Hand-over note after visiting a specialist drone maker

They sell through dealers to surveyors, police and power-line crews. They want a six-rotor drone airframe complete with motors, speed controllers, boards and batteries, about 200 a year. Buyers fit their own 22 inch propellers, which take four M3 screws on a 12 mm circle round a 4 mm pilot.

What it has to do:
- 1.2 m between opposite motor axes.
- One hour's hover without payload on a 44.4 V supply, within 1,275 W.
- Up to 42 N of thrust from each rotor in gusts.
- Carry 3 kg under the belly. The cameras are up to 150 mm across and 270 mm tall, and come with a 5-pole A-coded M12 plug for supply and CAN.
- Weigh 9.8 kg with batteries, without propellers and payload. If something must give, the hour and the price come before the mass.
- Take a level 3 g landing with the payload and bend nothing.
- Go into a car: with the arms off, no more than 750 x 750 x 560 mm.
- Work in light rain and live in damp vans.
- Use radio at 2.4 GHz and 915 MHz with no aerial outside. Those get snapped off.

Crews must take the arms off and change batteries without tools. An arm must not go back, right way up, where its rotor would turn the wrong way. Dealers do the repairs, so a motor or a bent leg has to change with ordinary hand tools.

Cost aim: 1,500 dollars a set for everything made to drawing, leaving out bought electrics and batteries.

They have a mixed workshop and a good circle of subcontractors: machining, presswork, welding, foundries, plastics and rubber moulders, extruders, tube and sheet work, printing, finishing and board assembly. Composite mouldings can be bought in, priced by the hour of hand work.

## Design

**What an hour in the air asks for**

Mass comes first, because hover power rises with weight to the power 1.5. My parts list comes to about 11.2 kg with packs, or 11.5 kg with propellers, which is 113 N. Six 22 inch discs have 1.47 m2, so the ideal power is 113^1.5 / √(2 x 1.225 x 1.47) = 630 W. About half of the supply is lost in propellers, motors and controllers, so I count on 1,275 W, or 29 A.

At 85% discharge an hour of that needs 1,500 Wh. Ordinary lithium-polymer packs of 4.9 kg hold about 25 Ah at 44.4 V, which gives 44 minutes. Two semi-solid 22.2 V, 35 Ah packs of the same mass, in series, hold 1,554 Wh and give 62 minutes. I take those.

With the payload the craft weighs 14.5 kg, so each rotor carries 23.7 N. A 22 inch propeller needs about 1.1 N m at 42 N, and so 0.62 N m in loaded hover. A flat 6012 outrunner is rated at 0.7 N m and peaks at 1.1, so 42 N is for gusts only. At 170 rpm/V it has 7,550 rpm in hand unloaded, against some 5,000 needed, and 1.1 N m takes 20 A in its phases against 25 A allowed. That makes direct drive enough. Six rotors at 42 N lift 252 N, 1.8 times the loaded weight. Neighbouring axes are 600 mm apart, which leaves 41 mm between propeller tips.

**A skin that radio can pass, and a frame inside it**

A carbon shell with carbon arms would be lightest. But it means 200 bodies and 1,200 arms a year laid up by hand, which I don't see fitting in 1,500 dollars a set. Carbon also screens the aerials that must stay inside. Two flat plates clamping six tubes would be cheap, but leave the electrics open to rain.

So the body is a rotationally moulded PA6 shell, 2.5 mm thick, with six stubs in one piece. The tool is simple and splits in the plane of the stubs. The router then opens the hatch and trims the stubs, and the stub ends are bored. The film aerials stick to the inside wall.

Nylon is too soft to carry the arms alone. One rotor at 42 N gives 42 x (600 - 141) = 19 N m at the hatch. Six folded ribs of 1.5 mm 5052 take this into two rings about 60 mm apart: a 6061 rim ring round the hatch and a 5052 support ring below. Each rib pushes on one and pulls on the other with about 320 N. Damp nylon grows some 0.6%, or 1.8 mm at 300 mm from the centre, so the rib's outer end is a greased fork that slides in slots of the arm socket. A bonded fork would fight that growth. The moulded inside is untooled, so slots in the rings place the frame, and it stands 1 mm off the skin.

The packs settle the hatch. Side by side their corners lie 134.9 mm from the centre, or 132.4 mm after the 6 mm rounding, so a 270 mm opening passes them. A thermoformed polycarbonate lid closes it on a soft foam gasket, with a hinge at the nose and a draw latch at the tail. The gasket pushes with about 64 N, half of it on the latch.

**Arms that come off by hand**

Each arm and its motor cup are one A356 investment casting with a 1.2 mm wall. A die-casting core can't be drawn out of a tube that runs straight and then bends, but a ceramic core is broken out. A bent tube with a separate machined cup would add a joint to every arm. The bend has a purpose. The propeller tip reaches in to 321 mm from the centre, over the coupling collar. With the same cup centred on a straight arm, the propeller's seat would be only 5.5 mm above the collar; bent up, it is 48 mm above. Stress is low: 42 N x 250 mm on the section with the screw holes gives about 12 MPa before the holes' local rise. Casting sets the wall.

The coupling is a turned 6061 socket bonded and screwed into the stub, and a 6061 spigot in the arm. Two lands on the spigot, 25 mm apart, take 12 N m as about 480 N each. A glass-filled nylon collar, M42 x 2, draws the spigot's shoulder home in 5.25 turns. A key stands on the left or on the right of the socket, by the rotor's sense. An arm of the wrong sense goes in only upside down. Power and signal part at a three-pole plug inside the coupling.

The motor stands on a 3 mm plate with the speed controller under it, in the propeller's wash. The cup is open above and below, so air passes and rain drains. A slit rubber bung keeps that rain out of the arm.

**Standing and landing**

At 3 g, 14.5 kg puts 107 N on each of four feet. A foot lies 238 mm outside its saddle, so the leg tube sees 25.5 N m. A 14 x 2 tube takes that with 128 MPa, and 177 MPa where its locating pin enters. The knee stretches the outer fibre by 7 / 72 = 9.7%. 7075-T6 is stronger but could crack there, so the arches are 6061, bent soft in T4 and then aged to T6. The least yield is 240 MPa.

The two arches cross under the belly in shallow channels. Milled 7075 rails hang from the support ring and reach out through sealed windows. Their saddles open downward, so the ground presses the arches home, and no gear bolt clamps nylon. The four studs that help to clamp the arches run on down as the payload's mount. The skids are sawn 7075 tube in rubber sleeves.

**Wiring, building and mending**

The packs plug into a power board under the support ring. It has six outlets with 25 A fuses, and each controller is set to 15 A. All six then draw 90 A, which is above the pack plugs' 70 A continuous rating and below their 140 A peak, so full thrust is for bursts. Beyond the packs' own protection boards there is no main fuse or contactor, since one opening in flight would drop the craft. The packs' boards could do the same, so they are specified to cut the discharge only on a short circuit, well above 90 A and slowly enough for an arm's 25 A fuse to blow first, and never on a low cell. The flight controller reads the volts and warns the crew, who may ruin a pack if they fly on. One lead with two 1.5 mm2 cores and a signal core runs through each stub, and another through each arm.

The arm sockets go into the stubs from outside. Ribs and brackets then go in through the hatch, and the rim ring is bonded on over their tabs. Rails, support ring with its board, and the deck with packs follow through the same opening. The flat pieces are laser-cut or routed from sheet, so 200 sets need no press tools. For repair, four screws and one plug free a motor with its plate and controller. An arch comes off with the belly plate and its caps, after the skids are slid out.

**Against the brief**

- Wheelbase and propeller seat: met, 1,200 mm and the given screws.
- One hour at 1,275 W: to be tested. I estimate 62 minutes, and it depends on the semi-solid cells.
- 42 N a rotor: to be tested in flight, and missed for one rotor alone on the ground. The motor is at its peak at 42 N, and I expect the motors to rise by 5 to 6 mm when the nylon is moist. One rotor alone at 42 N with the gear held down would yield a corner of its rib, so that is forbidden on the ground. A dealer trying a new motor may do it all the same, so before release the rib needs thicker sheet that stays below yield even then, and wider slots to take it. Its gauge has to be worked out, and its grams saved elsewhere, as the hover has no watts to spare. The model still has the 1.5 mm ribs and the narrower slots.
- Payload of 3 kg: met, at 0.62 of the motors' rated 0.7 N m in hover, and the M12 socket is fitted. Camera room is met: the stud ends are 313 mm above the ground, for 270 mm of camera, and a centred one 150 mm across ends 15 mm short of the plug's hole in the belly plate.
- Mass: missed, at 11.2 kg against 9.8. This is the price of nylon and aluminium. The brief puts the hour and the price first and I know no cheap cure, so before release I ask the buyer: will 11.2 kg do?
- 3 g landing: to be tested; the arch has 177 of 240 MPa on paper. The same landing on one skid doubles the load and bends the arches.
- Size with arms off: met, 660 x 624 x 500 mm against 750 x 750 x 560.
- Arms and packs without tools, and no wrong arm upright: met. Collars, lid latch, hook-and-loop pack straps and plugs all work by hand, and the key lets a wrong arm in only upside down.
- Repairs with hand tools: met. A spare arch comes with its bonded skid fittings.
- Rain and damp: to be tested. O-rings, gasket, bungs and a belly drain serve it.
- Aerials inside: met; their range is to be tested.
- Cost: not costed. The moulded shell, cast arms and sheet parts without press tools serve it, but every part made to drawing has to be priced at 200 sets a year, and the sum held against 1,500 dollars, before release.

design.py (build123d, millimetres) builds the pieces and their assembly, and ends with product, the parts list, where each made piece names the folder of its shop programs. Its other words: bodies: what moves as one, the first standing still; joins: how the copies of a body hold; joints: a tree, each at 0 in the pose drawn; stops: copies that meet at the end of a range; cables: drawn only; order: each copy with the way it comes from, and how far; show: about six seconds of the product at work; carries: the load of its use; yearly: how many are made in a year; spec: the ratings, loads, sizes and flows of such a product; drives: what moves each axis; tools: tool points with their payload. Part 1 of 3:

FILE: design.py
"""Six-rotor airframe of 1.2 m wheelbase, with its motors, speed controllers, boards and packs; propellers not fitted."""

import functools
import math

from build123d import *


# ---------------------------------------------------------------- layout
WHEELBASE, HEIGHT = 1200, 500
ARM_Z = 381  # plane of the six stubs
ARM_ANGLES = [240 - 60 * k for k in range(6)]  # rotors 1 to 6, clockwise from the nose (-y)
RED_ARMS = (0, 5)
SPIN = [1, -1, 1, -1, 1, -1]  # 1: counterclockwise from above
BAY = 30  # each wall bracket stands this far before its stub
GLUE, BED = 0.1, 1  # a bond line; a bed of adhesive on the body's untooled inside, whose wall scatters by 0.5
OVERRUN = 8  # the stubs leave their tool closed and this much too long; the arm's core stands out as far
M2_CLEAR, M25_CLEAR, M3_CLEAR, M4_CLEAR = 2.2, 2.7, 3.4, 4.5
M4_CORE, TAP_ROOM = 3.3, 1.5

WALL = 2.5
BELLY_Z, SEAM_Z, RIM_Z = 332, 429, 431.5
LENS = [(112, BELLY_Z), (138, 337), (160, 348), (175, 365), (179, ARM_Z), (175, 399), (165, 416), (154, SEAM_Z)]  # radius, height
LENS_WAYS = [(1, 0), (-2, 2.2)]  # its direction at the belly and at the seam
RIM_R, HATCH_R, RIM_NOTCH_AT, RIM_NOTCH_W, RIM_SLOT = 148, 135, 141.5, 6, 2  # the rim ring is the step that the lid shuts over
STUB_END, STUB_D, STUB_BORE, STUB_BLEND = 313, 47, 42.5, 18
STUB = [(130, 30), (195, 29.5), (232, 29), (260, 27), (288, STUB_D / 2)]  # distance from the centre, radius
FLOOR_Z = BELLY_Z + WALL
CHANNEL_HALF, CHANNEL_W, CHANNEL_RAMP, CHANNEL_FLARE, CHANNEL_R, CHANNEL_LIP = 111, 18, 34, 4, 3, 6  # two channels in the belly take the arches

LID_R, LID_Z, LID_TRIM = 153, 430.5, 152.3
LID_WALL = 1.3  # drawn from 1.5 mm sheet
DOME_R = (LID_R**2 + (HEIGHT - LID_Z) ** 2) / (2 * (HEIGHT - LID_Z))
DOME_Z = HEIGHT - DOME_R
UNDER_R = DOME_R - LID_WALL
LID_RING_Z, LID_RING_T, LID_RING_IN, LID_RING_FLAT, LID_RING_OUT, LID_RING_LAND = 436.6, 3, 135, 131, 145.2, 0.3
GASKET_IN, GASKET_OUT, GASKET_T = 135.5, 143, 7
HINGE_SEAL_AT, HINGE_SEAL_W, HINGE_SEAL_T = 5, 11, 4
HINGE_Y, HINGE_W, HINGE_T, HINGE_PIN, HINGE_CURL = -152, 28, 1, 3, 270
HINGE_Z = (RIM_Z + LID_RING_Z) / 2
KNUCKLE, KNUCKLE_GAP, KNUCKLE_BACK, HINGE_PLAY = 6, 0.3, 3, 0.05
BODY_LEAF_HOLE, LID_LEAF_HOLE, LEAF_HEEL = (9, 13.5), (4.5, 16.5), 3.3  # along the pin and from it
NOTCH_W, NOTCH_Y, NOTCH_R = HINGE_W + 5, -144.5, 2
LID_OPEN = 189.7  # the open dome lies on the two front stubs
LATCH_DOWN, KEEPER_UP, LATCH_SCREW_X, KEEPER_SCREW_X, LATCH_W, LATCH_FOOT = 14, 21, 10.5, 3, 12, 2.5  # draw latch at the tail
LATCH_PIVOT, LOOP_PIVOT, LATCH_TAIL, LATCH_OPEN = (6, 6.5), (-1, 7), 22, 100  # up the slope and off the skin; the loop's pivot lies 0.7 past centre
LOOP_WIRE, LOOP_W, LOOP_SEAT, LOOP_OPEN = 1.6, 14, (-7.2, 4.2), 170  # the seat is on the keeper
SKIN_SAG = 0.15  # a screw's flat head stands off the curved skin by so much

# ---------------------------------------------------------------- coupling, measured outward from the stub's end
SOCKET_TAIL, SOCKET_FLANGE, SOCKET_END, SOCKET_BORE, FORK_SLOT = 30, 3.5, 17, 36, 12
THREAD_D, THREAD_PITCH, THREAD_RELIEF, RELIEF_D, COLLAR_RELIEF_D = 42, 2, 3.15, 39.2, 42.6  # M42 x 2
SPIGOT_NOSE, SPIGOT_PLAY, SPIGOT_LAND, SPIGOT_WAIST, WAIST_LONG, SPIGOT_TAIL = 37, 0.08, 10, 35, 16, 24
LEAD_IN, RAMP = 0.5, 2  # the socket's mouth, the nose and both ends of the waist slope by the lead-in over the ramp
SHOULDER_D, SHOULDER_T = 39.5, 3
NOSE_BORE, MID_BORE, TAIL_BORE, CARRIER_SEAT, BORE_STEP = 33, 31, 28.5, -1, 18
ORING_BORE, ORING_CORD, ORING_AT, ORING_GROOVE_D, ORING_GROOVE_W = 33, 1.5, 12.5, 33.7, 2  # it meets nothing but the mouth's ramp and plain bore
KEY_D, KEY_LONG, KEY_AT, KEY_GRIP = 3, 6, -8, 0.03  # on the left or right, by the rotor's sense; it enters its slot 6 before the plug mates
KEYWAY_W, KEYWAY_FLARE = KEY_D + 0.1, 1
LOCK_BORE, LOCK_CORD, LOCK_DEEP = 39, 2, 2.8  # an O-ring in the thread's relief brakes the collar and seals its thread
COLLAR_D, COLLAR_FROM, COLLAR_TO, COLLAR_LIP_D, COLLAR_TURNS = 50, 4, 23, 36.6, 5.25
FLUTES, FLUTE_D, FLUTE_DEEP, FLUTE_FROM = 20, 6, 1, 8
STUB_SCREW, ARM_SCREW = -14.5, 37  # four M2.5 on each side of the collar
ARM_ROOT = SOCKET_END + SHOULDER_T
SOCKET_CARRIER_D, CARRIER_EAR, EAR_RELIEF, VENT_D, VENT_AT = 37, 0.9, 4, 5, 11.5
MR60, MR60_FACE, MR60_NOSE, MR60_BACKS, GROMMET_LIP = (18.4, 8), -18, 8, (-33, 2.5), 1.5  # MR60 three-pole plug: plus, signal, minus
PLUG_WALL, PLUG_GRIP = 1, 0.04  # the plugs hold by their sprung contacts

ARM_D, ARM_STRAIGHT, ARM_BEND_R, ARM_SWEEP, ARM_BLEND = 36, 37, 420, 29, 6
ARM_WALL, ARM_BORE = 1.2, 34
ARM_REACH = WHEELBASE / 2 - STUB_END - ARM_ROOT  # root to motor axis
CUP_TOP, CUP_BOTTOM, CUP_SLANT, CUP_EDGE = 71, 14, 4, 4.5  # over the arm's root
CUP = [(40, CUP_BOTTOM - 4), (43.5, 40), (40, CUP_TOP)]  # radius, height
CUP_HOLE, LUG_AT, LUG_W, LUG_ROOT, LUG_T, LUG_RIM, LUG_FILLET = 72, 32, 8, 16, 2.5, 1.5, 1  # four lugs carry the motor plate
MOTOR_PLATE_Z, MOTOR_PLATE_D, MOTOR_PLATE_T, MOTOR_PLATE_PLAY = 33, 74, 3, 0.2
BUNG_AT, BUNG_D, BUNG_T, BUNG_LOW, BUNG_SLIT, SUPPLY_D = 22.5, 34, 3, 9, 0.2, 6  # degrees along the bend
MOTOR_PCD, SMALL_PCD, MOTOR_PLATE_HOLE = 32, 25, 14  # four M4 on 32, four M3 on 25
WINDOW_AT, WINDOW, AIR_HOLE_AT, AIR_HOLE_TURN, AIR_HOLE_D, LEAD_NOTCH = 28, (26, 10), 28.5, 22.5, 10, (16, 24)  # the notch: wide, from the axis
ESC_SIZE, ESC_GAP, ESC_SCREW, ESC_EAR = (24, 42, 12), 3, 26, (7, 2)  # it hangs under the motor plate, in the propeller's wash
ESC_INLET_Z, ESC_OUTLET_Z, MR30, ESC_PLUGS = -7, -8.5, (13.5, 5.5), (12, 9)  # its two sockets, and the lengths of their plugs

# ---------------------------------------------------------------- motor: 6012 outrunner, 170 rpm/V, 24 slots
MOTOR_D, MOTOR_H, MOTOR_SHAFT, MOTOR_SLOTS, MOTOR_SPOKES = 68, 32, 6, 24, 6
MOTOR_Z = MOTOR_PLATE_Z + MOTOR_PLATE_T
HUB_D, HUB_H, PROP_PCD, PROP_PILOT = 24, CUP_TOP + 2 - MOTOR_Z, 12, 4  # propeller face, 2 over the rim: M3 holes 12 apart round a 4 mm pilot bore
MOTOR_FOOT_D, MOTOR_FOOT_H, MOTOR_TUBE_D, MOTOR_TUBE_H = 44, 7, 20, 27
STACK_Z, STACK_H, STACK_D, YOKE_D = 12, 12, 60, 36
BEARING_D, BEARING_W = 15, 5  # 696 ZZ
LEAD_X, LEAD_Z, LEAD_PITCH = 27, 3.5, 3.5

ARCH_D, ARCH_Y, ARCH_Z, ARCH_LEAN = 14, 65, 338, 3.5
ARCH_WALL = 2
ARCH_TOP, KNEE_R, KNEE, ARCH_LINK, BOW_R, BOW = 89, 72, 31, 26, 335, 48
STUD_X, STUD_LONG, STUD_TOP = 83, 35, 348
RAIL_T, RAIL_HALF, RAIL_SCREW_Y, RAIL_FILLET = 8, 97, 92, 3
SADDLE_HALF, SADDLE_HIGH, RAIL_WEB = 18, 17, (6, 14)  # heights over the arches' axis
CLAMP_SCREW, CLAMP_GAP, CAP_HIGH, CAP_EAR, CAP_STEP = 13, 0.2, 10, 6, 6  # a stud inboard of each arch and a screw outboard draw its cap up
ARCH_PIN, ARCH_PIN_LONG, ARCH_PIN_IN, ARCH_PIN_HOLE = 4, 8, 2.5, 4.1  # in the tube's top wall, which a landing compresses
SADDLE_WINDOW = (RAIL_T + 2 * BED, 2 * SADDLE_HALF + 3 * BED, 2.5)  # in the belly: wide, long, corner
FEET = [(sx, sy) for sy in (1, -1) for sx in (1, -1)]
SADDLES = [(sx * STUD_X, sy * ARCH_Y) for sx, sy in FEET]
STUDS = [(sx * STUD_X, sy * (ARCH_Y - CLAMP_SCREW)) for sx, sy in FEET]
BELLY_PLATE_D, BELLY_PLATE_Z = 230, ARCH_Z - CAP_HIGH  # also the payload's seat
PAYLOAD_Y, PAYLOAD_BUSH, PAYLOAD_HOLE, PAYLOAD_WAY, PAYLOAD_HIGH = -99, 16, 16.4, 18, 12  # M12 panel socket on an M16 x 1.5 bush, flush with the plate
SKID_D, SKID_WALL, SKID_LONG = 10, 1, 620  # set with equal overhang fore and aft
TEE_D, TEE_LONG, TEE_BORE, TEE_WEB, TEE_FILLET, TEE_SHOULDER, TEE_NECK, TEE_PLUG = 18, 20, 13.7, 15, 5, 11, 18, 18
SLEEVE_D, SLEEVE_WALL, SLEEVE_LONG = 14, 2.2, 24
SKID_Z = TEE_D / 2
LEG_SLOPE = KNEE + BOW


def sin(degrees):
    return math.sin(math.radians(degrees))


def cos(degrees):
    return math.cos(math.radians(degrees))


BOW_DROP = KNEE_R * (1 - cos(KNEE)) + ARCH_LINK * sin(KNEE) + BOW_R * (cos(KNEE) - cos(LEG_SLOPE))
SHIN = ((ARCH_Z - SKID_Z) / cos(ARCH_LEAN) - BOW_DROP) / sin(LEG_SLOPE)  # end of the bow to the skid's axis
SKID_X = ARCH_TOP + KNEE_R * sin(KNEE) + ARCH_LINK * cos(KNEE) + BOW_R * (sin(LEG_SLOPE) - sin(KNEE)) + SHIN * cos(LEG_SLOPE)
FOOT_Y = ARCH_Y + (ARCH_Z - SKID_Z) * sin(ARCH_LEAN) / cos(ARCH_LEAN)
TEE_LEAN = math.degrees(math.asin(sin(LEG_SLOPE) * sin(ARCH_LEAN)))
CHANNEL_Z = ARCH_Z + ARCH_D / 2 + 0.5

SHEET = 2
DECK_Z, DECK_D, DECK_SCREW, HEAD_ROOM = 372, 262, (45, 117), {3: 7, 4: 9}  # the deck clears the heads of the frame's screws
DECK_SCREWS = [(sx * DECK_SCREW[0], sy * DECK_SCREW[1]) for sx, sy in FEET]
RING_T, RING_IN, RING_BAR, RING_NOTCH, RING_SPOKE, RING_SLOT = 3, 117, (88, 106), 77, 12, 3
RING_Z = DECK_Z - RING_T
RAIL_SCREWS = [(sx * STUD_X, sy * RAIL_SCREW_Y) for sx, sy in FEET]
RIB_T, RIB_HOOK, RIB_TAB, RIB_LOW, RIB_TOE, RIB_KNEE = 1.5, (107, RING_IN), (138.5, 143.5), 349, 156, 170  # radii, and the height of its lower edge
RIB_FLANGE_AT, RIB_FLANGE, RIB_SCREW, RIB_RELIEF, RELIEF_R, CLINCH_HOLE = 125, (12, 14.5), 9, 4, 0.8, 4.2
RIB_HOLES, FORK_FROM, FORK_GAP = [(160, 386, 26), (194, ARM_Z, 30), (230, ARM_Z, 28)], 252, 20  # radius, height, across
FORK_ROOM, HEAD_R, FOOT_R = 2, 1.5, 3  # the fork slides in its socket, and ends so far short of the spigot; the radii at the roots of the rib's head and foot
BRACKET_R, BRACKET_T, BRACKET_W, BRACKET_BAR, BRACKET_TAB, BRACKET_RUNG = 141, 1.5, 44, 5, 3, 360
RADIO_SIZE, RADIO_Z, AERIAL_HIGH, AERIAL_T, CONTROL_AERIAL, TELEMETRY_AERIAL = (30, 20, 9), 401, 8, 0.5, 47, 79
FC_SIZE, FC_X, DAMPER, DAMPER_AT = (39, 54, 13), -112, (12, 12, 3), (11, 19)  # beside the packs, with its sockets upward
FC_Z = DECK_Z + SHEET + DAMPER[2]
SIGNAL_PLUG, SIGNAL_HIGH, SIGNAL_NOSE, FC_PITCH, FC_ROW, USB = (5, 12), 2.5, 4, 7, 17, (3.2, 9)  # JST GH and USB-C
FC_PORTS = {"outputs": (2, -1), "payload": (1, -1), "satellite": (0, -1), "control": (-1, -1), "power": (2, 1), "button": (1, 1), "telemetry": (-1, 1)}  # column, row
CABLE_SLOT_AT, CABLE_SLOT = (-100, 36), (20, 12)
LONG_SLOTS, LONG_SLOT, SHORT_SLOT = (9, 28.5), (86, 8), (34, 5)
SIDE_SLOTS, END_SLOTS, END_SLOT_X = (56, 68, 80), (60, 70, 80), 42
BOARD_W, BOARD_FRONT, BOARD_BACK, BOARD_T, BOARD_CORNER, STANDOFF_H = 74, -52, 129, 1.6, 6, 14
STANDOFFS = [(s * x, y) for x, y in ((LONG_SLOTS[1], 0), (10, 99)) for s in (1, -1)]
BOARD_TOP = RING_Z - STANDOFF_H
BOARD_Z = BOARD_TOP - BOARD_T
OUTLET_X, OUTLET_ROWS, XT60, XT60_PITCH, XT60_SIGNAL, XT60_MOUTH, XT60_LONG = 28, (-35, -15, 15), (16, 8.4), 7.2, 3.65, 17, 9  # AMASS XT60IPW
OUTLET_SPOTS = [(math.copysign(OUTLET_X, cos(a)), OUTLET_ROWS[1 + round(sin(a))]) for a in ARM_ANGLES]
POWER_PORT_Y, PAYLOAD_PORT_X = 52, 16  # on the board's left and front edges
AS150_AT, AS150, AS150_PITCH, AS150_PIN, AS150_HIGH, AS150_PLUG = (19, 119), (33, 17), 15, 5.2, 26, 22  # AMASS AS150U
PACK_SIZE, PACK_X, PACK_EDGE, PAD_SIZE, PAD_Y = (90, 200, 65), 45.5, 6, (150, 20, 3), 84
PACK_Z = DECK_Z + SHEET + PAD_SIZE[2]
STOP_T, STOP_HIGH, STOP_BAR, STOP_HORN, STOP_FOOT, STOP_TOE = 2, 22, 7, 22, 11, 4.5
STOP_PAD, STOP_SQUEEZE = (STOP_HORN, 12, 4), 1
STOP_Y, STOP_HALF = PACK_SIZE[1] / 2 + STOP_PAD[2] - STOP_SQUEEZE, DECK_SCREW[0] + STOP_FOOT / 2
STRAP_W, STRAP_T, STRAP_Y, STRAP_SLOT = 20, 1.5, 58, (24, 4)
STRAP_X = PACK_X + PACK_SIZE[0] / 2
CLIP_AT, CLIP_SIZE = (17, 37), (10, 10, 5)
BUTTON_UP, BUTTON_TURN, BUTTON_BUSH, BUTTON_HOLE, BUTTON_DEEP = 50, 12, 7, 7.2, 17  # M7 x 0.75 panel switch under the tail
GNSS_D, GNSS_H, GNSS_Z, GNSS_WALL, GNSS_SKIRT = 50, 14, 480, 1.5, 6

UP = (Align.CENTER, Align.CENTER, Align.MIN)
DOWN = (Align.CENTER, Align.CENTER, Align.MAX)


# ================================================================ helpers
def outline(points, plane=Plane.XZ):
    """A closed polygon as a sketch: the half section of a turned piece, or a plate's edge."""
    with BuildSketch(plane) as sketch:
        with BuildLine():
            Polyline(*points, close=True)
        make_face()
    return sketch.sketch


def lens_curve():
    return Edge.make_spline([Vector(p) for p in LENS], tangents=[Vector(way).normalized() for way in LENS_WAYS])


def lens_points(wall, count=20):
    """The body's profile from belly to seam, one wall further in."""
    curve = lens_curve()
    last = 1 - 0.45 * wall / curve.length
    spots = [last * k / count for k in range(count + 1)]
    return [tuple(curve @ t + (curve % t).rotate(Axis.Z, 90) * wall)[:2] for t in spots]


def between(points, at):
    """The second number of a list of pairs, where the first has risen to at."""
    (a0, b0), (a1, b1) = next(pair for pair in zip(points, points[1:]) if pair[1][0] > at)
    return b0 + (b1 - b0) * (at - a0) / (a1 - a0)


def floor_height(radius):
    """Height of the body's inner floor."""
    return between(lens_points(WALL, 200), radius)


def wall_radius(z):
    """Radius of the body's inner wall, between two stubs."""
    return between([point[::-1] for point in lens_points(WALL, 200)], z)


def tail_plane(radius, z, outward):
    """A plane that touches the skin at the tail; its y points up the slope."""
    return Plane((0, radius, z), x_dir=(-1, 0, 0), z_dir=(0, *outward))


def lens_plane(along):
    """On the body's tail, this far up its profile from the belly's edge."""
    curve = lens_curve()
    t = along / curve.length
    return tail_plane((curve @ t).X, (curve @ t).Y, ((curve % t).Y, -(curve % t).X))


def latch_plane():
    return lens_plane(lens_curve().length - LATCH_DOWN)


def button_place():
    return Rot(0, 0, BUTTON_TURN) * lens_plane(BUTTON_UP).location


def keeper_plane():
    angle = math.degrees(math.asin(LID_R / DOME_R) - KEEPER_UP / DOME_R)
    return tail_plane(DOME_R * sin(angle), DOME_Z + DOME_R * cos(angle), (sin(angle), cos(angle)))


def coupling_place(angle):
    """The end of a stub: z points outward, x up."""
    return Rot(0, 0, angle) * Plane((STUB_END, 0, ARM_Z), x_dir=(0, 0, 1), z_dir=(1, 0, 0)).location


def radial_places(radius, at):
    """Four screw seats round a coupling, z pointing out of the tube."""
    return [Rot(0, 0, turn) * Pos(radius, 0, at) * Rot(0, 90, 0) for turn in (0, 90, 180, 270)]


def bay_place(angle):
    """The inner face of a wall bracket: x runs toward its stub, y up, z outward."""
    return Rot(0, 0, angle - BAY) * Plane((BRACKET_R, 0, RADIO_Z), x_dir=(0, 1, 0), z_dir=(1, 0, 0)).location


def rim_notches():
    """The ends of the notches in the body's rim, x outward: one for each rib's head, two for each wall bracket."""
    stile = (BRACKET_W - BRACKET_BAR) / 2
    return [Rot(0, 0, a - turn) * Pos(RIM_NOTCH_AT, side) for a in ARM_ANGLES for turn, side in ((0, 0), (BAY, stile), (BAY, -stile))]


def rib_screws():
    return [Rot(0, 0, a) * Pos(RIB_FLANGE_AT, -RIB_SCREW) for a in ARM_ANGLES]


# ================================================================ body and lid
def channel(wall):
    """The hollow in the belly for one arch, grown by a wall."""
    deep = CHANNEL_Z - BELLY_Z + 3
    ramp, side = math.atan2(deep, CHANNEL_RAMP), math.atan2(deep, CHANNEL_FLARE)
    with BuildPart() as part:
        with BuildSketch(Plane.XY.offset(CHANNEL_Z + wall)):
            Rectangle(2 * (CHANNEL_HALF + wall * math.tan(ramp / 2)), CHANNEL_W + 2 * wall * math.tan(side / 2))
        with BuildSketch(Plane.XY.offset(CHANNEL_Z - deep)):
            Rectangle(2 * (CHANNEL_HALF + CHANNEL_RAMP + wall / math.sin(ramp)), CHANNEL_W + 2 * (CHANNEL_FLARE + wall / math.sin(side)))
        loft(ruled=True)
        fillet([edge for edge in part.edges() if edge.center().Z > BELLY_Z], CHANNEL_R + wall)
    return part.part


def stub(wall, past):
    rows = [(x, r - wall) for x, r in STUB]
    with BuildPart() as part:
        with BuildSketch(Plane.XY.offset(ARM_Z)):
            with BuildLine():
                Spline(*rows, tangents=[(1, 0), (1, 0)])
                Polyline(rows[-1], (STUB_END + past, rows[-1][1]), (STUB_END + past, 0), (rows[0][0], 0), rows[0])
            make_face()
        revolve(axis=Axis((0, 0, ARM_Z), (1, 0, 0)))
    return part.part


@functools.cache
def hull(wall=0, past=0):
    """The body as a closed solid; with a wall, the room inside it. The stubs run on by past."""
    points = lens_points(wall)
    rim = [points[-1], (0, points[-1][1]), (0, points[0][1]), points[0]]
    with BuildPart() as part:
        with BuildSketch(Plane.XZ.rotated((0, 0, BAY))):
            with BuildLine():
                Spline(*points)
                Polyline(*rim)
            make_face()
        revolve(axis=Axis.Z)
        with PolarLocations(0, len(ARM_ANGLES)):
            add(stub(wall, past))
        fillet(part.edges(Select.NEW), STUB_BLEND + wall)
        with Locations((0, ARCH_Y), (0, -ARCH_Y)):
            add(channel(wall), mode=Mode.SUBTRACT)
        fillet(part.edges(Select.NEW), CHANNEL_LIP - wall)
    return part.part


def body_holes():
    """Each drilled hole of the body: its mouth (z out of the skin), diameter and depth."""
    holes = [(coupling_place(a) * place, M25_CLEAR, 2 * WALL) for a in ARM_ANGLES for place in radial_places(STUB_D / 2, STUB_SCREW)]
    holes += [(Pos(0, 0, BELLY_Z) * Rot(180, 0, 0), M4_CLEAR, 2 * WALL)]  # it drains, and vents the barometer
    holes += [(Pos(s * BODY_LEAF_HOLE[0], HINGE_Y + BODY_LEAF_HOLE[1], SEAM_Z), M2_CLEAR, 2 * WALL) for s in (1, -1)]  # for the tips of the hinge's screws
    holes += [(latch_plane().location * Pos(s * LATCH_SCREW_X, 0, 0), M2_CLEAR, 2 * WALL) for s in (1, -1)]
    return holes + [(button_place(), BUTTON_HOLE, 3 * WALL)]


def make_body():
    with BuildPart() as part:
        add(hull())
        add(hull(WALL, 1), mode=Mode.SUBTRACT)
        with BuildSketch(Plane.XY.offset(SEAM_Z)):  # hatch
            Circle(HATCH_R)
            with Locations(*rim_notches()):
                SlotCenterPoint((-10, 0), (0, 0), RIM_NOTCH_W)
        extrude(amount=-WALL - BED, mode=Mode.SUBTRACT)
        with BuildSketch(Plane.XY.offset(BELLY_Z)):  # the saddles reach out here, bedded in sealant, so that no bolt clamps the nylon
            with Locations(*SADDLES):
                RectangleRounded(*SADDLE_WINDOW)
            with Locations((0, PAYLOAD_Y)):
                Circle(PAYLOAD_HOLE / 2)
        extrude(amount=CHANNEL_Z + WALL + BED - BELLY_Z, mode=Mode.SUBTRACT)
        with Locations(*[coupling_place(a) for a in ARM_ANGLES]):  # seats of the sockets
            Cylinder(STUB_BORE / 2, 2 * (SOCKET_TAIL + 2), mode=Mode.SUBTRACT)
        for d in (M2_CLEAR, M25_CLEAR, M4_CLEAR, BUTTON_HOLE):
            with Locations(*[place for place, size, _ in body_holes() if size == d]):
                Cylinder(d / 2, 4 * WALL, mode=Mode.SUBTRACT)
    return part.part


def make_rim_ring():
    """Bonded on the body: it closes the frame round the hatch, and its slots place the ribs and the wall brackets."""
    with BuildPart() as part:
        with BuildSketch():
            Circle(RIM_R)
            Circle(HATCH_R, mode=Mode.SUBTRACT)
            with PolarLocations(sum(RIB_TAB) / 2, len(ARM_ANGLES)):
                Rectangle(RIB_TAB[1] - RIB_TAB[0] + 2 * GLUE, RIM_SLOT, mode=Mode.SUBTRACT)
            with PolarLocations(BRACKET_R + BRACKET_T / 2, len(ARM_ANGLES), BAY), GridLocations(0, BRACKET_W - BRACKET_BAR, 1, 2):
                Rectangle(RIM_SLOT, BRACKET_TAB + 4 * GLUE, mode=Mode.SUBTRACT)
            with Locations((0, HINGE_Y + BODY_LEAF_HOLE[1])), GridLocations(2 * BODY_LEAF_HOLE[0], 0, 2, 1):  # M2, for the hinge
                Circle(2 / 2, mode=Mode.SUBTRACT)
        extrude(amount=RIM_Z - SEAM_Z)
    return part.part


def dome(radius, foot):
    """A spherical cap about the lid's centre, cut off flat at the height foot."""
    with BuildPart() as part:
        with BuildSketch(Plane.XZ):
            with BuildLine():
                edge, crown = (math.sqrt(radius**2 - (foot - DOME_Z) ** 2), foot), (0, DOME_Z + radius)
                RadiusArc(crown, edge, radius)
                Polyline(edge, (0, foot), crown)
            make_face()
        revolve(axis=Axis.Z)
    return part.part


def make_lid():
    with BuildPart() as part:
        add(dome(DOME_R, LID_Z))
        add(dome(UNDER_R, LID_Z - 1), mode=Mode.SUBTRACT)
        with BuildSketch(Plane.XY.offset(LID_Z - 1)):  # trimmed edge, notched for the hinge
            Circle(LID_TRIM)
            with Locations((0, NOTCH_Y)):
                RectangleRounded(NOTCH_W, 20, NOTCH_R, align=(Align.CENTER, Align.MAX), mode=Mode.SUBTRACT)
        extrude(amount=HEIGHT - LID_Z + 2, mode=Mode.INTERSECT)
        with Locations(keeper_plane()), GridLocations(2 * KEEPER_SCREW_X, 0, 2, 1):
            Cylinder(M2_CLEAR / 2, 6 * LID_WALL, mode=Mode.SUBTRACT)
    return part.part


def make_lid_ring():
    """Wider at the nose, for the hinge's screws."""
    bevel = LID_RING_T - LID_RING_LAND
    with BuildPart() as part:
        revolve(outline([(0, 0), (LID_RING_OUT, 0), (LID_RING_OUT, LID_RING_LAND), (LID_RING_OUT - bevel, LID_RING_T), (0, LID_RING_T)]), Axis.Z)
        with BuildSketch() as opening:
            Circle(LID_RING_IN)
            split(bisect_by=Plane.XZ.offset(LID_RING_FLAT), keep=Keep.BOTTOM)
            fillet([v for v in opening.vertices() if v.Y < 0.1 - LID_RING_FLAT], 20)
            with Locations((0, HINGE_Y + LID_LEAF_HOLE[1])), GridLocations(2 * LID_LEAF_HOLE[0], 0, 2, 1):
                Circle(M2_CLEAR / 2)
        extrude(amount=LID_RING_T, mode=Mode.SUBTRACT)
    return part.part


def make_gasket():
    """Extra-soft microcellular urethane, 10 kPa at 25% (PORON 4790-92): squeezed from 7 to 5.1, it puts 32 N on the latch. Its ends butt against the hinge seal."""
    with BuildPart() as part:
        with BuildSketch():
            Circle(GASKET_OUT)
            Circle(GASKET_IN, mode=Mode.SUBTRACT)
            with Locations((0, -GASKET_IN)):
                Rectangle(HINGE_W, 30, mode=Mode.SUBTRACT)
        extrude(amount=GASKET_T)
    return part.part


def make_hinge_seal():
    """The same foam between the two leaves, outside their screws; squeezed from 4 to 3."""
    behind = (Align.CENTER, Align.MIN)
    with BuildPart() as part:
        with BuildSketch():
            Rectangle(HINGE_W, HINGE_SEAL_W, align=behind)
            with Locations((0, BODY_LEAF_HOLE[1] - HINGE_SEAL_AT - 2.5)):
                Rectangle(2 * BODY_LEAF_HOLE[0] + 4.4, HINGE_SEAL_W, align=behind, mode=Mode.SUBTRACT)
        extrude(amount=HINGE_SEAL_T)
    return part.part


def knuckle_spans(on_lid):
    """From and to, along the pin, of a leaf's knuckles."""
    half, inner = HINGE_W / 2, HINGE_W / 2 - KNUCKLE
    return [(KNUCKLE_GAP - inner, inner - KNUCKLE_GAP)] if on_lid else [(-half, -inner), (inner, half)]


def hinge_leaf(on_lid):
    """A leaf of hardened, brass-plated steel with curled knuckles."""
    bore, hole = HINGE_PIN / 2 + HINGE_PLAY, LID_LEAF_HOLE if on_lid else BODY_LEAF_HOLE
    with BuildPart() as part:
        with Locations((0, KNUCKLE_BACK, 0)):
            Box(HINGE_W, hole[1] + LEAF_HEEL - KNUCKLE_BACK, HINGE_T, align=(Align.CENTER, Align.MIN, Align.MIN))
        for start, end in knuckle_spans(on_lid):
            with Locations((start, 0, 0)):
                Box(end - start, KNUCKLE_BACK, HINGE_T, align=Align.MIN)
            section = outline([(start, 0), (end, 0), (end, HINGE_T), (start, HINGE_T)])
            revolve(section, Axis((0, 0, HINGE_T + bore), (-1, 0, 0)), HINGE_CURL)
        with Locations((0, hole[1], HINGE_T)), GridLocations(2 * hole[0], 0, 2, 1):
            Hole(M2_CLEAR / 2)
    return part.part


def make_body_leaf():
    return hinge_leaf(False)


def make_lid_leaf():
    return hinge_leaf(True)


def make_antenna_bracket():
    """A level seat under the crown of the lid; the satellite receiver is taped to it, and comes off downward."""
    inside = GNSS_D / 2 + 0.5
    outside, skin, centre = inside + GNSS_WALL, UNDER_R - GLUE, DOME_Z - GNSS_Z - GNSS_H
    crown, brim = (0, centre + skin), (outside, centre + math.sqrt(skin**2 - outside**2))
    with BuildPart() as part:
        with BuildSketch(Plane.XZ):
            with BuildLine():
                RadiusArc(crown, brim, skin)
                Polyline(brim, (outside, -GNSS_SKIRT), (inside, -GNSS_SKIRT), (inside, 0), (0, 0), crown)
            make_face()
        revolve(axis=Axis.Z)
    return part.part


# ================================================================ arm and coupling
def cup(wall, past):
    """The barrel of a motor cup, closed at both ends and a wall further in; it runs on past the rim."""
    barrel = Edge.make_three_point_arc(*[(r, z) for r, z in CUP])
    centre, radius, top = barrel.arc_center, barrel.radius - wall, CUP_TOP + past
    rows = [(centre.X + math.sqrt(radius**2 - (z - centre.Y) ** 2), z) for z in (CUP[0][1], centre.Y, top)]
    with BuildPart() as part:
        with BuildSketch(Plane.XZ):
            with BuildLine():
                ThreePointArc(*rows)
                Polyline(rows[-1], (0, top), (0, rows[0][1]), rows[0])
            make_face()
        revolve(axis=Axis.Z)
        split(bisect_by=cup_floor(wall))
        fillet(part.faces().filter_by(GeomType.PLANE).sort_by(Axis.Z)[0].edges(), CUP_EDGE - wall)
    return part.part


def cup_floor(above):
    """The cup's underside climbs outward."""
    return Plane((0, 0, CUP_BOTTOM), z_dir=(-sin(CUP_SLANT), 0, cos(CUP_SLANT))).offset(above)


def arm_tube(d, past):
    with BuildPart() as part:
        with BuildLine(Plane.XZ) as path:
            Line((-past, 0), (ARM_STRAIGHT, 0))
            CenterArc((ARM_STRAIGHT, ARM_BEND_R), ARM_BEND_R, -90, ARM_SWEEP)
        with BuildSketch(Plane.YZ.offset(-past)):
            Circle(d / 2)
        sweep(path=path.line)
    return part.part


@functools.cache
def arm_hull(wall=0, past=OVERRUN):
    """Arm and cup as a closed solid that runs on past root and rim; with a wall, the room inside."""
    with BuildPart() as part:
        with Locations((ARM_REACH, 0, 0)):
            add(cup(wall, past))
        add(arm_tube(ARM_D - 2 * wall, past))
        fillet(part.edges(Select.NEW), ARM_BLEND + wall)
    return part.part


@functools.cache
def arm_room():
    """The inside of arm and cup, open below, with four lugs on the cup's wall as they are before milling."""
    root = CUP[1][0]
    with BuildPart() as part:
        add(arm_hull(ARM_WALL))
        with BuildSketch(Plane.XY.offset(MOTOR_PLATE_Z - LUG_T)), Locations((ARM_REACH, 0)), PolarLocations(0, 4, 45):
            Polygon((LUG_AT - LUG_W / 2, -LUG_W / 2), (root, -LUG_ROOT / 2), (root, LUG_ROOT / 2), (LUG_AT - LUG_W / 2, LUG_W / 2), align=None)
        extrude(amount=LUG_T + LUG_RIM, mode=Mode.SUBTRACT)
        fillet(part.edges(Select.NEW), LUG_FILLET)
        with Locations((ARM_REACH, 0, CUP_BOTTOM)):
            Cylinder(CUP_HOLE / 2, 2 * OVERRUN)
    return part.part


def make_arm():
    """The motor plate's seat is milled square to the motor's axis, and the root is bored in a jig."""
    pilot, rim = (MOTOR_PLATE_D + MOTOR_PLATE_PLAY) / 2, MOTOR_PLATE_Z + LUG_RIM
    seat = [(0, MOTOR_PLATE_Z), (pilot, MOTOR_PLATE_Z), (pilot, rim - LEAD_IN), (pilot + LEAD_IN, rim), (0, rim)]
    with BuildPart() as part:
        add(arm_hull())
        add(arm_room(), mode=Mode.SUBTRACT)
        split(bisect_by=Plane.YZ)
        split(bisect_by=Plane.XY.offset(CUP_TOP), keep=Keep.BOTTOM)
        revolve(outline([(ARM_REACH + r, z) for r, z in seat]), Axis((ARM_REACH, 0, 0), (0, 0, 1)), mode=Mode.SUBTRACT)
        with Locations((ARM_REACH, 0, MOTOR_PLATE_Z)), PolarLocations(LUG_AT, 4, 45):
            Hole(M3_CLEAR / 2, LUG_T)
        Cylinder(ARM_BORE / 2, 2 * (SPIGOT_TAIL + 2), rotation=(0, 90, 0), mode=Mode.SUBTRACT)  # seat of the spigot
        with Locations((ARM_SCREW - ARM_ROOT, 0, 0)):
            Cylinder(M25_CLEAR / 2, 2 * ARM_D, mode=Mode.SUBTRACT)
            Cylinder(M25_CLEAR / 2, 2 * ARM_D, rotation=(90, 0, 0), mode=Mode.SUBTRACT)
    return part.part


def along_arm(angle, side, up):
    """A point in the arm's bend and the tube's direction there."""
    r = ARM_BEND_R - up
    return (ARM_STRAIGHT + r * sin(angle), side, ARM_BEND_R - r * cos(angle)), (cos(angle), 0, sin(angle))


def make_arm_bung():
    """Slit, so that it goes over the finished lead, and bedded in sealant where the arm meets the open cup: it keeps rain out of the arm."""
    with BuildPart() as part:
        with BuildSketch():
            Circle(BUNG_D / 2)
            with Locations((0, -BUNG_LOW)):
                Circle((SUPPLY_D - 0.4) / 2, mode=Mode.SUBTRACT)
                Rectangle(BUNG_SLIT, BUNG_D, align=(Align.CENTER, Align.MAX), mode=Mode.SUBTRACT)
        extrude(amount=BUNG_T)
    return part.part


def motor_plate_taps():
    """M3: four for the cup's lugs, two for the speed controller."""
    return [(LUG_AT * cos(a), LUG_AT * sin(a)) for a in range(45, 360, 90)] + [(0, ESC_SCREW), (0, -ESC_SCREW)]


def make_motor_plate():
    with BuildPart() as part:
        with BuildSketch():
            Circle(MOTOR_PLATE_D / 2)
            Circle(MOTOR_PLATE_HOLE / 2, mode=Mode.SUBTRACT)
            with PolarLocations(MOTOR_PCD / 2, 4, 45):
                Circle(M4_CLEAR / 2, mode=Mode.SUBTRACT)
            with PolarLocations(SMALL_PCD / 2, 4):
                Circle(M3_CLEAR / 2, mode=Mode.SUBTRACT)
            with Locations(*motor_plate_taps()):
                Circle(3 / 2, mode=Mode.SUBTRACT)
            with Locations((LEAD_NOTCH[1], 0)):  # the motor's leads and their plug go down here
                RectangleRounded(MOTOR_PLATE_D, LEAD_NOTCH[0], 4, align=(Align.MIN, Align.CENTER), mode=Mode.SUBTRACT)
            with Locations((-WINDOW_AT, 0)):  # cooling air and rain pass here
                SlotOverall(*WINDOW, rotation=90, mode=Mode.SUBTRACT)
            for turn in (AIR_HOLE_TURN, -AIR_HOLE_TURN):
                with PolarLocations(AIR_HOLE_AT, 2, 90 + turn):
                    Circle(AIR_HOLE_D / 2, mode=Mode.SUBTRACT)
        extrude(amount=MOTOR_PLATE_T)
    return part.part


def make_socket():
    """Bonded and screwed into a stub; the fork of a rib slides in the slots of its tail, and the collar runs on its thread. The key stands toward +y."""
    tail, bore, c = STUB_BORE / 2 - GLUE, SOCKET_BORE / 2, LEAD_IN
    start, root = SOCKET_FLANGE + THREAD_RELIEF, RELIEF_D / 2
    ramp = THREAD_D / 2 - root
    section = [(SOCKET_CARRIER_D / 2, -SOCKET_TAIL), (tail - c, -SOCKET_TAIL), (tail, c - SOCKET_TAIL), (tail, 0), (STUB_D / 2, 0), (STUB_D / 2, SOCKET_FLANGE),
               (root, SOCKET_FLANGE), (root, start), (THREAD_D / 2, start), (THREAD_D / 2, SOCKET_END - ramp), (root, SOCKET_END), (bore + c, SOCKET_END),
               (bore, SOCKET_END - RAMP), (bore, SHEET - SOCKET_TAIL), (SOCKET_CARRIER_D / 2, SHEET - SOCKET_TAIL)]
    with BuildPart() as part:
        revolve(outline(section), Axis.Z)
        with Locations(*radial_places(tail, STUB_SCREW)):  # M2.5
            Cylinder(2.5 / 2, 10, mode=Mode.SUBTRACT)
        with Locations(radial_places(tail, KEY_AT)[1]):  # the key is pressed in
            Cylinder((KEY_D - KEY_GRIP) / 2, 10, mode=Mode.SUBTRACT)
        with Locations((0, 0, -SOCKET_TAIL)):
            Box(STUB_D, RIB_T + 2 * GLUE, FORK_SLOT, align=UP, mode=Mode.SUBTRACT)
        with BuildSketch(Plane.XZ):  # for the carrier's ear
            with Locations((0, -SOCKET_TAIL)):
                SlotCenterToCenter(2 * SHEET, KEYWAY_W, rotation=90)
        extrude(amount=-STUB_D, mode=Mode.SUBTRACT)
    return part.part


def make_spigot():
    """Bonded and screwed into an arm; two lands carry the bending, and the collar bears on its shoulder. One slot, toward +y, takes the key and the carrier's ear."""
    land, waist, tail, c = (SOCKET_BORE - SPIGOT_PLAY) / 2, SPIGOT_WAIST / 2, ARM_BORE / 2 - GLUE, LEAD_IN
    tip, end, groove = SOCKET_END - SPIGOT_NOSE, ARM_ROOT + SPIGOT_TAIL, ORING_GROOVE_W / 2
    first, second = tip + SPIGOT_LAND, tip + SPIGOT_LAND + WAIST_LONG
    section = [(NOSE_BORE / 2, tip), (land - c, tip), (land, tip + RAMP), (land, first), (waist, first + RAMP), (waist, second - RAMP), (land, second),
               (land, ORING_AT - groove), (ORING_GROOVE_D / 2, ORING_AT - groove), (ORING_GROOVE_D / 2, ORING_AT + groove), (land, ORING_AT + groove),
               (land, SOCKET_END), (SHOULDER_D / 2, SOCKET_END), (SHOULDER_D / 2, ARM_ROOT), (tail, ARM_ROOT), (tail, end - c), (tail - c, end),
               (TAIL_BORE / 2 + c, end), (TAIL_BORE / 2, end - c), (TAIL_BORE / 2, BORE_STEP), (MID_BORE / 2, BORE_STEP), (MID_BORE / 2, CARRIER_SEAT), (NOSE_BORE / 2, CARRIER_SEAT)]
    with BuildPart() as part:
        revolve(outline(section), Axis.Z)
        with Locations(*radial_places(tail, ARM_SCREW)):  # M2.5
            Cylinder(2.5 / 2, 10, mode=Mode.SUBTRACT)
        with BuildSketch(Plane.XZ):
            with Locations((0, tip)):
                SlotCenterToCenter(2 * (CARRIER_SEAT - tip), KEYWAY_W, rotation=90)
                RegularPolygon(KEYWAY_W / 2 + KEYWAY_FLARE, 4)
        extrude(amount=-SHOULDER_D, mode=Mode.SUBTRACT)
    return part.part


def make_collar():
    """The captive hand nut, M42 x 2."""
    r, thread, c = COLLAR_D / 2, THREAD_D / 2, LEAD_IN
    mouth, first = COLLAR_RELIEF_D / 2, COLLAR_FROM + LOCK_DEEP
    section = [(mouth + c, COLLAR_FROM), (r - c, COLLAR_FROM), (r, COLLAR_FROM + c), (r, COLLAR_TO - 2 * c), (r - 2 * c, COLLAR_TO), (COLLAR_LIP_D / 2, COLLAR_TO),
               (COLLAR_LIP_D / 2, ARM_ROOT), (COLLAR_RELIEF_D / 2, ARM_ROOT), (COLLAR_RELIEF_D / 2, ARM_ROOT - THREAD_RELIEF), (thread, ARM_ROOT - THREAD_RELIEF),
               (thread, first), (mouth, first), (mouth, COLLAR_FROM + c)]
    with BuildPart() as part:
        revolve(outline(section), Axis.Z)
        with BuildSketch(Plane.XY.offset(FLUTE_FROM)):
            with PolarLocations(r - FLUTE_DEEP + FLUTE_D / 2, FLUTES):
                Circle(FLUTE_D / 2)
        extrude(amount=COLLAR_TO, mode=Mode.SUBTRACT)
    return part.part


def plug_carrier(d, seat, notched=False):
    """A disc that holds one half of the plug, in an opening wider by seat. Its ear clocks it to the key, and two vents pass the air that the spigot pushes."""
    r = d / 2 - GLUE / 2
    with BuildPart() as part:
        with BuildSketch():
            Circle(r)
            Rectangle(KEY_D, r + CARRIER_EAR, align=(Align.CENTER, Align.MIN))
            with Locations((0, r)), GridLocations(KEY_D + EAR_RELIEF, 0, 2, 1):
                SlotCenterToCenter(2 * LEAD_IN, EAR_RELIEF, rotation=90, mode=Mode.SUBTRACT)
            RectangleRounded(MR60[1] + 2 * seat, MR60[0] + 2 * seat, 2 + seat, mode=Mode.SUBTRACT)
            with Locations((VENT_AT, 0), (-VENT_AT, 0)):
                Circle(VENT_D / 2, mode=Mode.SUBTRACT)
            if notched:
                with PolarLocations(VENT_AT, 2):
                    Rectangle(r, VENT_D, align=(Align.MIN, Align.CENTER), mode=Mode.SUBTRACT)
        extrude(amount=SHEET)
    return part.part


def make_socket_carrier():
    """Its vents are open to the edge: the rib's fork passes through them."""
    return plug_carrier(SOCKET_CARRIER_D, GLUE / 2, notched=True)


def make_spigot_carrier():
    """Its plug floats by 0.7 each way in a rubber grommet."""
    return plug_carrier(NOSE_BORE, GROMMET_LIP)


# ================================================================ landing gear
def arch_pin_places():
    """The mouths of an arch's two pin holes, which stand upright once it leans."""
    return [Rot(-ARCH_LEAN, 0, 0) * Pos(s * STUD_X, 0, ARCH_D / 2) for s in (1, -1)]


def make_arch():
    with BuildPart() as part:
        with BuildLine() as path:
            top = Line((0, 0), (ARCH_TOP, 0))
            knee = JernArc(top @ 1, top % 1, KNEE_R, -KNEE)
            link = PolarLine(knee @ 1, ARCH_LINK, -KNEE)
            bow = JernArc(link @ 1, link % 1, BOW_R, -BOW)
            PolarLine(bow @ 1, SHIN - TEE_NECK, -LEG_SLOPE)
        with BuildSketch(Plane.YZ):
            Circle(ARCH_D / 2)
            Circle(ARCH_D / 2 - ARCH_WALL, mode=Mode.SUBTRACT)
        sweep(path=Plane.XZ * path.line)
        mirror(about=Plane.YZ)
        with Locations(*arch_pin_places()):
            Cylinder(ARCH_PIN_HOLE / 2, ARCH_D / 2, mode=Mode.SUBTRACT)
    return part.part


def rail_outline():
    """x runs along the rail, y is the height over the arches' axis."""
    inner, outer, split_line, top = ARCH_Y - SADDLE_HALF, ARCH_Y + SADDLE_HALF, CLAMP_GAP / 2, RING_Z - ARCH_Z
    half = [(inner, RAIL_WEB[0]), (inner, split_line), (outer, split_line), (outer, SADDLE_HIGH - 6), (RAIL_HALF, top - 12), (RAIL_HALF, top),
            (2 * RAIL_SCREW_Y - RAIL_HALF, top), (ARCH_Y + ARCH_D / 2, SADDLE_HIGH), (inner, SADDLE_HIGH), (inner - 8, RAIL_WEB[1])]
    with BuildSketch() as sketch:
        Polygon(*half, *[(-x, y) for x, y in half[::-1]], align=None)
        fillet([v for v in sketch.vertices() if 1 < v.Y < top - 1], RAIL_FILLET)
        with GridLocations(2 * ARCH_Y, 0, 2, 1):
            Circle(ARCH_D / 2, mode=Mode.SUBTRACT)
    return sketch.sketch


def rail_taps():
    """M4 for the studs, the caps' screws and the support ring's: the mouth, with z out of the rail, and the thread's depth."""
    below, above = Pos(0, CLAMP_GAP / 2, RAIL_T / 2) * Rot(90, 0, 0), Pos(0, RING_Z - ARCH_Z, RAIL_T / 2) * Rot(-90, 0, 0)
    holes = [(Pos(s * (ARCH_Y + side * CLAMP_SCREW), 0) * below, 11.5) for s in (1, -1) for side in (1, -1)]
    return holes + [(Pos(s * RAIL_SCREW_Y, 0) * above, 8.5) for s in (1, -1)]

def make_arch_rail():
    """Screwed under the support ring. Its two saddles open downward, so that the ground presses the arches into them."""
    with BuildPart() as part:
        extrude(rail_outline(), RAIL_T, dir=(0, 0, 1))
        for place, depth in rail_taps():
            with Locations(place):
                Hole(4 / 2, depth)
                Hole(M4_CORE / 2, depth + TAP_ROOM)
        with Locations((ARCH_Y, 0, RAIL_T / 2), (-ARCH_Y, 0, RAIL_T / 2)):  # the pins are pressed in
            Cylinder((ARCH_PIN - KEY_GRIP) / 2, 3 * SADDLE_HIGH, rotation=(90, 0, 0), mode=Mode.SUBTRACT)
    return part.part


def cap_outline():
    """x runs outboard from the arch's axis; the step hides the screw's head over the belly plate."""
    top = -CLAMP_GAP / 2
    with BuildSketch() as sketch:
        Polygon((-SADDLE_HALF, top), (-SADDLE_HALF, -CAP_HIGH), (CAP_STEP, -CAP_HIGH), (CAP_STEP, -CAP_EAR), (SADDLE_HALF, -CAP_EAR), (SADDLE_HALF, top), align=None)
        fillet([v for v in sketch.vertices() if (v.X, v.Y) == (CAP_STEP, -CAP_EAR)], RAIL_FILLET)
        Circle(ARCH_D / 2, mode=Mode.SUBTRACT)
    return sketch.sketch


def make_arch_cap():
    with BuildPart() as part:
        extrude(cap_outline(), RAIL_T, dir=(0, 0, 1))
        with Locations((CLAMP_SCREW, 0, RAIL_T / 2), (-CLAMP_SCREW, 0, RAIL_T / 2)):
            Cylinder(M4_CLEAR / 2, 2 * CAP_HIGH, rotation=(90, 0, 0), mode=Mode.SUBTRACT)
    return part.part


def tee_outline(top):
    """Ring and web of a skid fitting, seen along the skid."""
    with BuildSketch() as sketch:
        Circle(TEE_D / 2)
        Rectangle(TEE_WEB, top, align=(Align.CENTER, Align.MIN))
        fillet([v for v in sketch.vertices() if 1 < v.Y < TEE_D / 2], TEE_FILLET)
    return sketch.sketch


def make_skid_fitting():
    """The ring's axis is y; the neck leans as the arch does."""
    neck = Plane.XY.rotated((TEE_LEAN, 0, 0))
    plug, top = ARCH_D / 2 - ARCH_WALL - GLUE, TEE_NECK + TEE_PLUG
    with BuildPart() as part:
        extrude(Plane.XZ * tee_outline(TEE_NECK), TEE_LONG / 2, both=True)
        split(bisect_by=neck.offset(TEE_SHOULDER), keep=Keep.BOTTOM)
        section = [(0, TEE_SHOULDER), (ARCH_D / 2, TEE_SHOULDER), (ARCH_D / 2, TEE_NECK), (plug, TEE_NECK), (plug, top - LEAD_IN), (plug - LEAD_IN, top), (0, top)]
        revolve(outline(section, Plane.XZ.rotated((TEE_LEAN, 0, 0))), Axis((0, 0, 0), neck.z_dir))
        Cylinder(TEE_BORE / 2, TEE_LONG, rotation=(90, 0, 0), mode=Mode.SUBTRACT)
        chamfer(part.edges().filter_by(GeomType.CIRCLE).filter_by(lambda e: abs(e.radius - TEE_BORE / 2) < 0.01), LEAD_IN)
    return part.part


def tube(d, wall, length):
    with BuildPart() as part:
        Cylinder(d / 2, length)
        Hole(d / 2 - wall)
    return part.part


def make_skid():
    return tube(SKID_D, SKID_WALL, SKID_LONG)


def make_skid_sleeve():
    """Rubber, squeezed between skid and fitting."""
    return tube(SLEEVE_D, SLEEVE_WALL, SLEEVE_LONG)


def make_belly_plate():
    with BuildPart() as part:
        Cylinder(BELLY_PLATE_D / 2, SHEET, align=UP)
        with Locations(*STUDS):
            Hole(M4_CLEAR / 2)
        with Locations((0, PAYLOAD_Y)):
            Hole(PAYLOAD_WAY / 2)
    return part.part


# ================================================================ inner frame
def rib_web():
    """The flat part of a rib, up to the bend of its flange: x is the radius, y the height over the support ring's seat."""
    tail = STUB_END - SOCKET_TAIL
    tip, heel = tail + FORK_SLOT - BED, STUB_END + SOCKET_END - SPIGOT_NOSE - FORK_ROOM
    outside, inside = STUB_BORE / 2 - 2 * GLUE, SOCKET_CARRIER_D / 2 + GLUE
    spar = [(RIB_KNEE, STUB[1][1] - WALL - BED), *((r, half - WALL - BED) for r, half in STUB[1:4]), (tail - 8, outside), (tip - LEAD_IN, outside),
            (tip, outside - LEAD_IN), (tip, inside), (heel, inside), (heel, FORK_GAP / 2)]
    under, relief, bend = SEAM_Z - WALL - BED, RING_Z - RIB_RELIEF, RING_Z - 2 * RIB_T
    left, right = RIB_FLANGE_AT - RIB_FLANGE[0] / 2, RIB_FLANGE_AT + RIB_FLANGE[0] / 2
    head = [(RIM_R, under), (RIB_TAB[1], under), (RIB_TAB[1], RIM_Z - 3 * GLUE), (RIB_TAB[0], RIM_Z - 3 * GLUE), (RIB_TAB[0], SEAM_Z - GLUE), (HATCH_R, SEAM_Z - GLUE)]
    leg = [(HATCH_R, relief), (right, relief), (right, bend), (left, bend), (left, relief), (RIB_HOOK[1], relief), (RIB_HOOK[1], DECK_Z - 2 * LEAD_IN),
           (RIB_HOOK[1] - LEAD_IN, DECK_Z - LEAD_IN), (RIB_HOOK[0], DECK_Z - LEAD_IN), (RIB_HOOK[0], relief - 6), (left, RIB_LOW), (RIB_TOE, RIB_LOW), (RIB_TOE + 6, RIB_LOW + 5)]
    edge = [(r, ARM_Z - half) for r, half in spar] + [(r, ARM_Z + half) for r, half in spar[::-1]] + head + leg
    with BuildSketch() as sketch:
        Polygon(*[(r, z - RING_Z) for r, z in edge], align=None)
        fillet([v for v in sketch.vertices() if (v.X, v.Y) == (HATCH_R, -RIB_RELIEF)], FOOT_R)
        fillet([v for v in sketch.vertices() if v.X in (RIB_HOOK[1], left, right) and v.Y == -RIB_RELIEF], RELIEF_R)
        fillet([v for v in sketch.vertices() if (v.X, v.Y) == (RIB_TAB[1], under - RING_Z)], HEAD_R)
        with Locations((FORK_FROM, ARM_Z - RING_Z)):  # room for the plug and its lead
            SlotOverall(2 * (tip - FORK_FROM), FORK_GAP, align=(Align.MIN, Align.CENTER), mode=Mode.SUBTRACT)
        for r, z, d in RIB_HOLES:
            with Locations((r, z - RING_Z)):
                Circle(d / 2, mode=Mode.SUBTRACT)
    return sketch.sketch


def make_rib():
    """A spar from a socket to the two rings, 1 clear of the skin: its head pushes on the rim ring, its hook pulls on the support ring, and its flange is screwed under that.
    Its fork props the stub in the bored seat, and slides there as the nylon grows and shrinks with damp and heat."""
    with BuildPart() as part:
        extrude(rib_web(), RIB_T, dir=(0, 0, 1))
        end = part.faces().sort_by_distance((RIB_FLANGE_AT, -2 * RIB_T, RIB_T / 2)).filter_by(Axis.Y)[0]
        revolve(end, Axis((0, -2 * RIB_T, 2 * RIB_T), (1, 0, 0)), 90)
        extrude(part.faces().sort_by(Axis.Z)[-1], RIB_FLANGE[1] - 1.5 * RIB_T, dir=(0, 0, 1))
        with Locations((RIB_FLANGE_AT, 0, RIB_T / 2 + RIB_SCREW)):
            Cylinder(CLINCH_HOLE / 2, 4 * RIB_T, rotation=(90, 0, 0), mode=Mode.SUBTRACT)
    return part.part


def make_support_ring():
    """Ties the six ribs together, and hands their load and the deck's to the rails. It is set in at nose and tail; the power board hangs from its spoke and rear bar."""
    with BuildSketch() as opening:
        Circle(RING_IN)
        Rectangle(DECK_D, 2 * RING_BAR[0], mode=Mode.INTERSECT)
        Rectangle(DECK_D, RING_SPOKE, mode=Mode.SUBTRACT)
        fillet(opening.vertices(), 6)
    with BuildPart() as part:
        with BuildSketch():
            Circle(DECK_D / 2)
            add(opening.sketch, mode=Mode.SUBTRACT)
            with PolarLocations(RING_BAR[1], 2, 90):
                RectangleRounded(DECK_D / 2, RING_NOTCH, 4, align=(Align.MIN, Align.CENTER), mode=Mode.SUBTRACT)
            with PolarLocations(sum(RIB_HOOK) / 2 - GLUE, len(ARM_ANGLES)):
                Rectangle(RIB_HOOK[1] - RIB_HOOK[0] + 4 * GLUE, RING_SLOT, mode=Mode.SUBTRACT)
            with Locations(*rib_screws(), *STANDOFFS):
                Circle(M3_CLEAR / 2, mode=Mode.SUBTRACT)
            with Locations(*RAIL_SCREWS):
                Circle(M4_CLEAR / 2, mode=Mode.SUBTRACT)
            with Locations(*DECK_SCREWS):  # M3
                Circle(3 / 2, mode=Mode.SUBTRACT)
        extrude(amount=RING_T)
    return part.part


def make_wall_bracket():
    """A ladder that props the rim: its tabs are bonded into the rim ring, and its toes are bedded on the floor. Its panel takes a radio."""
    half, bar = BRACKET_W / 2, BRACKET_BAR
    toe, heel = [floor_height(math.hypot(BRACKET_R + BRACKET_T, x)) + BED - RADIO_Z for x in (half, half - bar)]
    shoulder, top, ledge = SEAM_Z - GLUE - RADIO_Z, RIM_Z - 3 * GLUE - RADIO_Z, (bar - BRACKET_TAB) / 2
    stile = [(half - bar, heel), (half, toe), (half, shoulder), (half - ledge, shoulder), (half - ledge, top), (half - bar + ledge, top), (half - bar + ledge, shoulder), (half - bar, shoulder)]
    with BuildPart() as part:
        with BuildSketch():
            Polygon(*stile, align=None)
            mirror(about=Plane.YZ)
            Rectangle(BRACKET_W, RADIO_SIZE[1] - bar)
            with Locations((0, BRACKET_RUNG - RADIO_Z)):
                Rectangle(BRACKET_W, bar)
        extrude(amount=BRACKET_T, dir=(0, 0, 1))
    return part.part


def deck_slots():
    """Middle, length and width, and direction of each slot in the deck."""
    both = (1, -1)
    slots = [((s * x, 0), LONG_SLOT, 90) for x in LONG_SLOTS for s in both]
    slots += [((s * x, 0), SHORT_SLOT, 90) for x in SIDE_SLOTS for s in both]
    slots += [((s * END_SLOT_X, t * y), SHORT_SLOT, 0) for y in END_SLOTS for s in both for t in both]
    slots += [((s * (STRAP_X + STRAP_T / 2), t * STRAP_Y), STRAP_SLOT, 90) for s in both for t in both]
    return slots + [((CABLE_SLOT_AT[0], s * CABLE_SLOT_AT[1]), CABLE_SLOT, 0) for s in both]


def make_deck():
    with BuildPart() as part:
        with BuildSketch():
            Circle(DECK_D / 2)
            for middle, size, turn in deck_slots():
                with Locations(middle):
                    SlotOverall(*size, rotation=turn, mode=Mode.SUBTRACT)
            with Locations((0, RING_BAR[1])):  # the packs' sockets stand up through it
                RectangleRounded(RING_NOTCH, DECK_D / 2, 4, align=(Align.CENTER, Align.MIN), mode=Mode.SUBTRACT)
            with Locations(*rib_screws(), *STANDOFFS[2:]):
                Circle(HEAD_ROOM[3] / 2, mode=Mode.SUBTRACT)
            with Locations(*RAIL_SCREWS):
                Circle(HEAD_ROOM[4] / 2, mode=Mode.SUBTRACT)
            with Locations(*DECK_SCREWS):
                Circle(M3_CLEAR / 2, mode=Mode.SUBTRACT)
        extrude(amount=SHEET)
    return part.part


def stop_face():
    """The upright of a pack stop, down to the bends of its two feet; y is the height over the deck."""
    bend, foot, horn = 2 * STOP_T, STOP_HALF - STOP_FOOT, STOP_HALF - STOP_HORN
    side = [(foot, bend + STOP_T), (foot, bend), (STOP_HALF, bend), (STOP_HALF, STOP_HIGH), (horn, STOP_HIGH), (horn, bend + STOP_T + STOP_BAR)]
    with BuildSketch() as sketch:
        Polygon(*side, *[(-x, y) for x, y in side[::-1]], align=None)
        fillet([v for v in sketch.vertices() if v.Y > bend + STOP_BAR], 2)
    return sketch.sketch


def make_pack_stop():
    """Holds both packs fore or aft; its feet go under the deck's screws."""
    screw = DECK_SCREW[1] - STOP_Y
    with BuildPart() as part:
        extrude(stop_face(), STOP_T, dir=(0, 0, 1))
        for end in part.faces().group_by(Axis.Y)[0]:
            revolve(end, Axis((0, 2 * STOP_T, 2 * STOP_T), (-1, 0, 0)), 90)
        extrude(part.faces().group_by(Axis.Z)[-1], screw + STOP_TOE - 2 * STOP_T, dir=(0, 0, 1))
        with Locations((DECK_SCREW[0], 0, screw), (-DECK_SCREW[0], 0, screw)):
            Cylinder(M3_CLEAR / 2, 4 * STOP_T, rotation=(90, 0, 0), mode=Mode.SUBTRACT)
    return part.part


def board_outline():
    with BuildSketch() as sketch:
        with Locations((0, BOARD_FRONT)):
            RectangleRounded(BOARD_W, BOARD_BACK - BOARD_FRONT, BOARD_CORNER, align=(Align.CENTER, Align.MIN))
    return sketch.sketch


def make_power_board():
    with BuildPart() as part:
        extrude(board_outline(), BOARD_T)
        with Locations(*STANDOFFS):
            Hole(3.2 / 2)
        with Locations(*OUTLET_SPOTS), GridLocations(0, XT60_PITCH, 1, 2):
            Hole(2.7 / 2)
        with BuildSketch(), Locations(*[(x + math.copysign(XT60_SIGNAL, x), y) for x, y in OUTLET_SPOTS]):
            SlotOverall(2, 1, rotation=90)
        extrude(amount=BOARD_T, mode=Mode.SUBTRACT)
        with Locations((0, AS150_AT[1])), GridLocations(2 * AS150_AT[0], 0, 2, 1), GridLocations(AS150_PITCH, 0, 2, 1):
            Hole(AS150_PIN / 2)
    return part.part


def pad(size, corner):
    with BuildPart() as part:
        with BuildSketch():
            RectangleRounded(*size[:2], corner)
        extrude(amount=size[2])
    return part.part


def make_pack_pad():
    return pad(PAD_SIZE, 5)


def make_stop_pad():
    return pad(STOP_PAD, 2)


def make_damper():
    return pad(DAMPER, 2)


# ================================================================ bought pieces, to catalogue sizes
BUTTON_HEADS = {2.5: (4.7, 1.4, 1.5), 3: (5.7, 1.65, 2), 4: (7.6, 2.2, 2.5)}  # ISO 7380: across, high, key
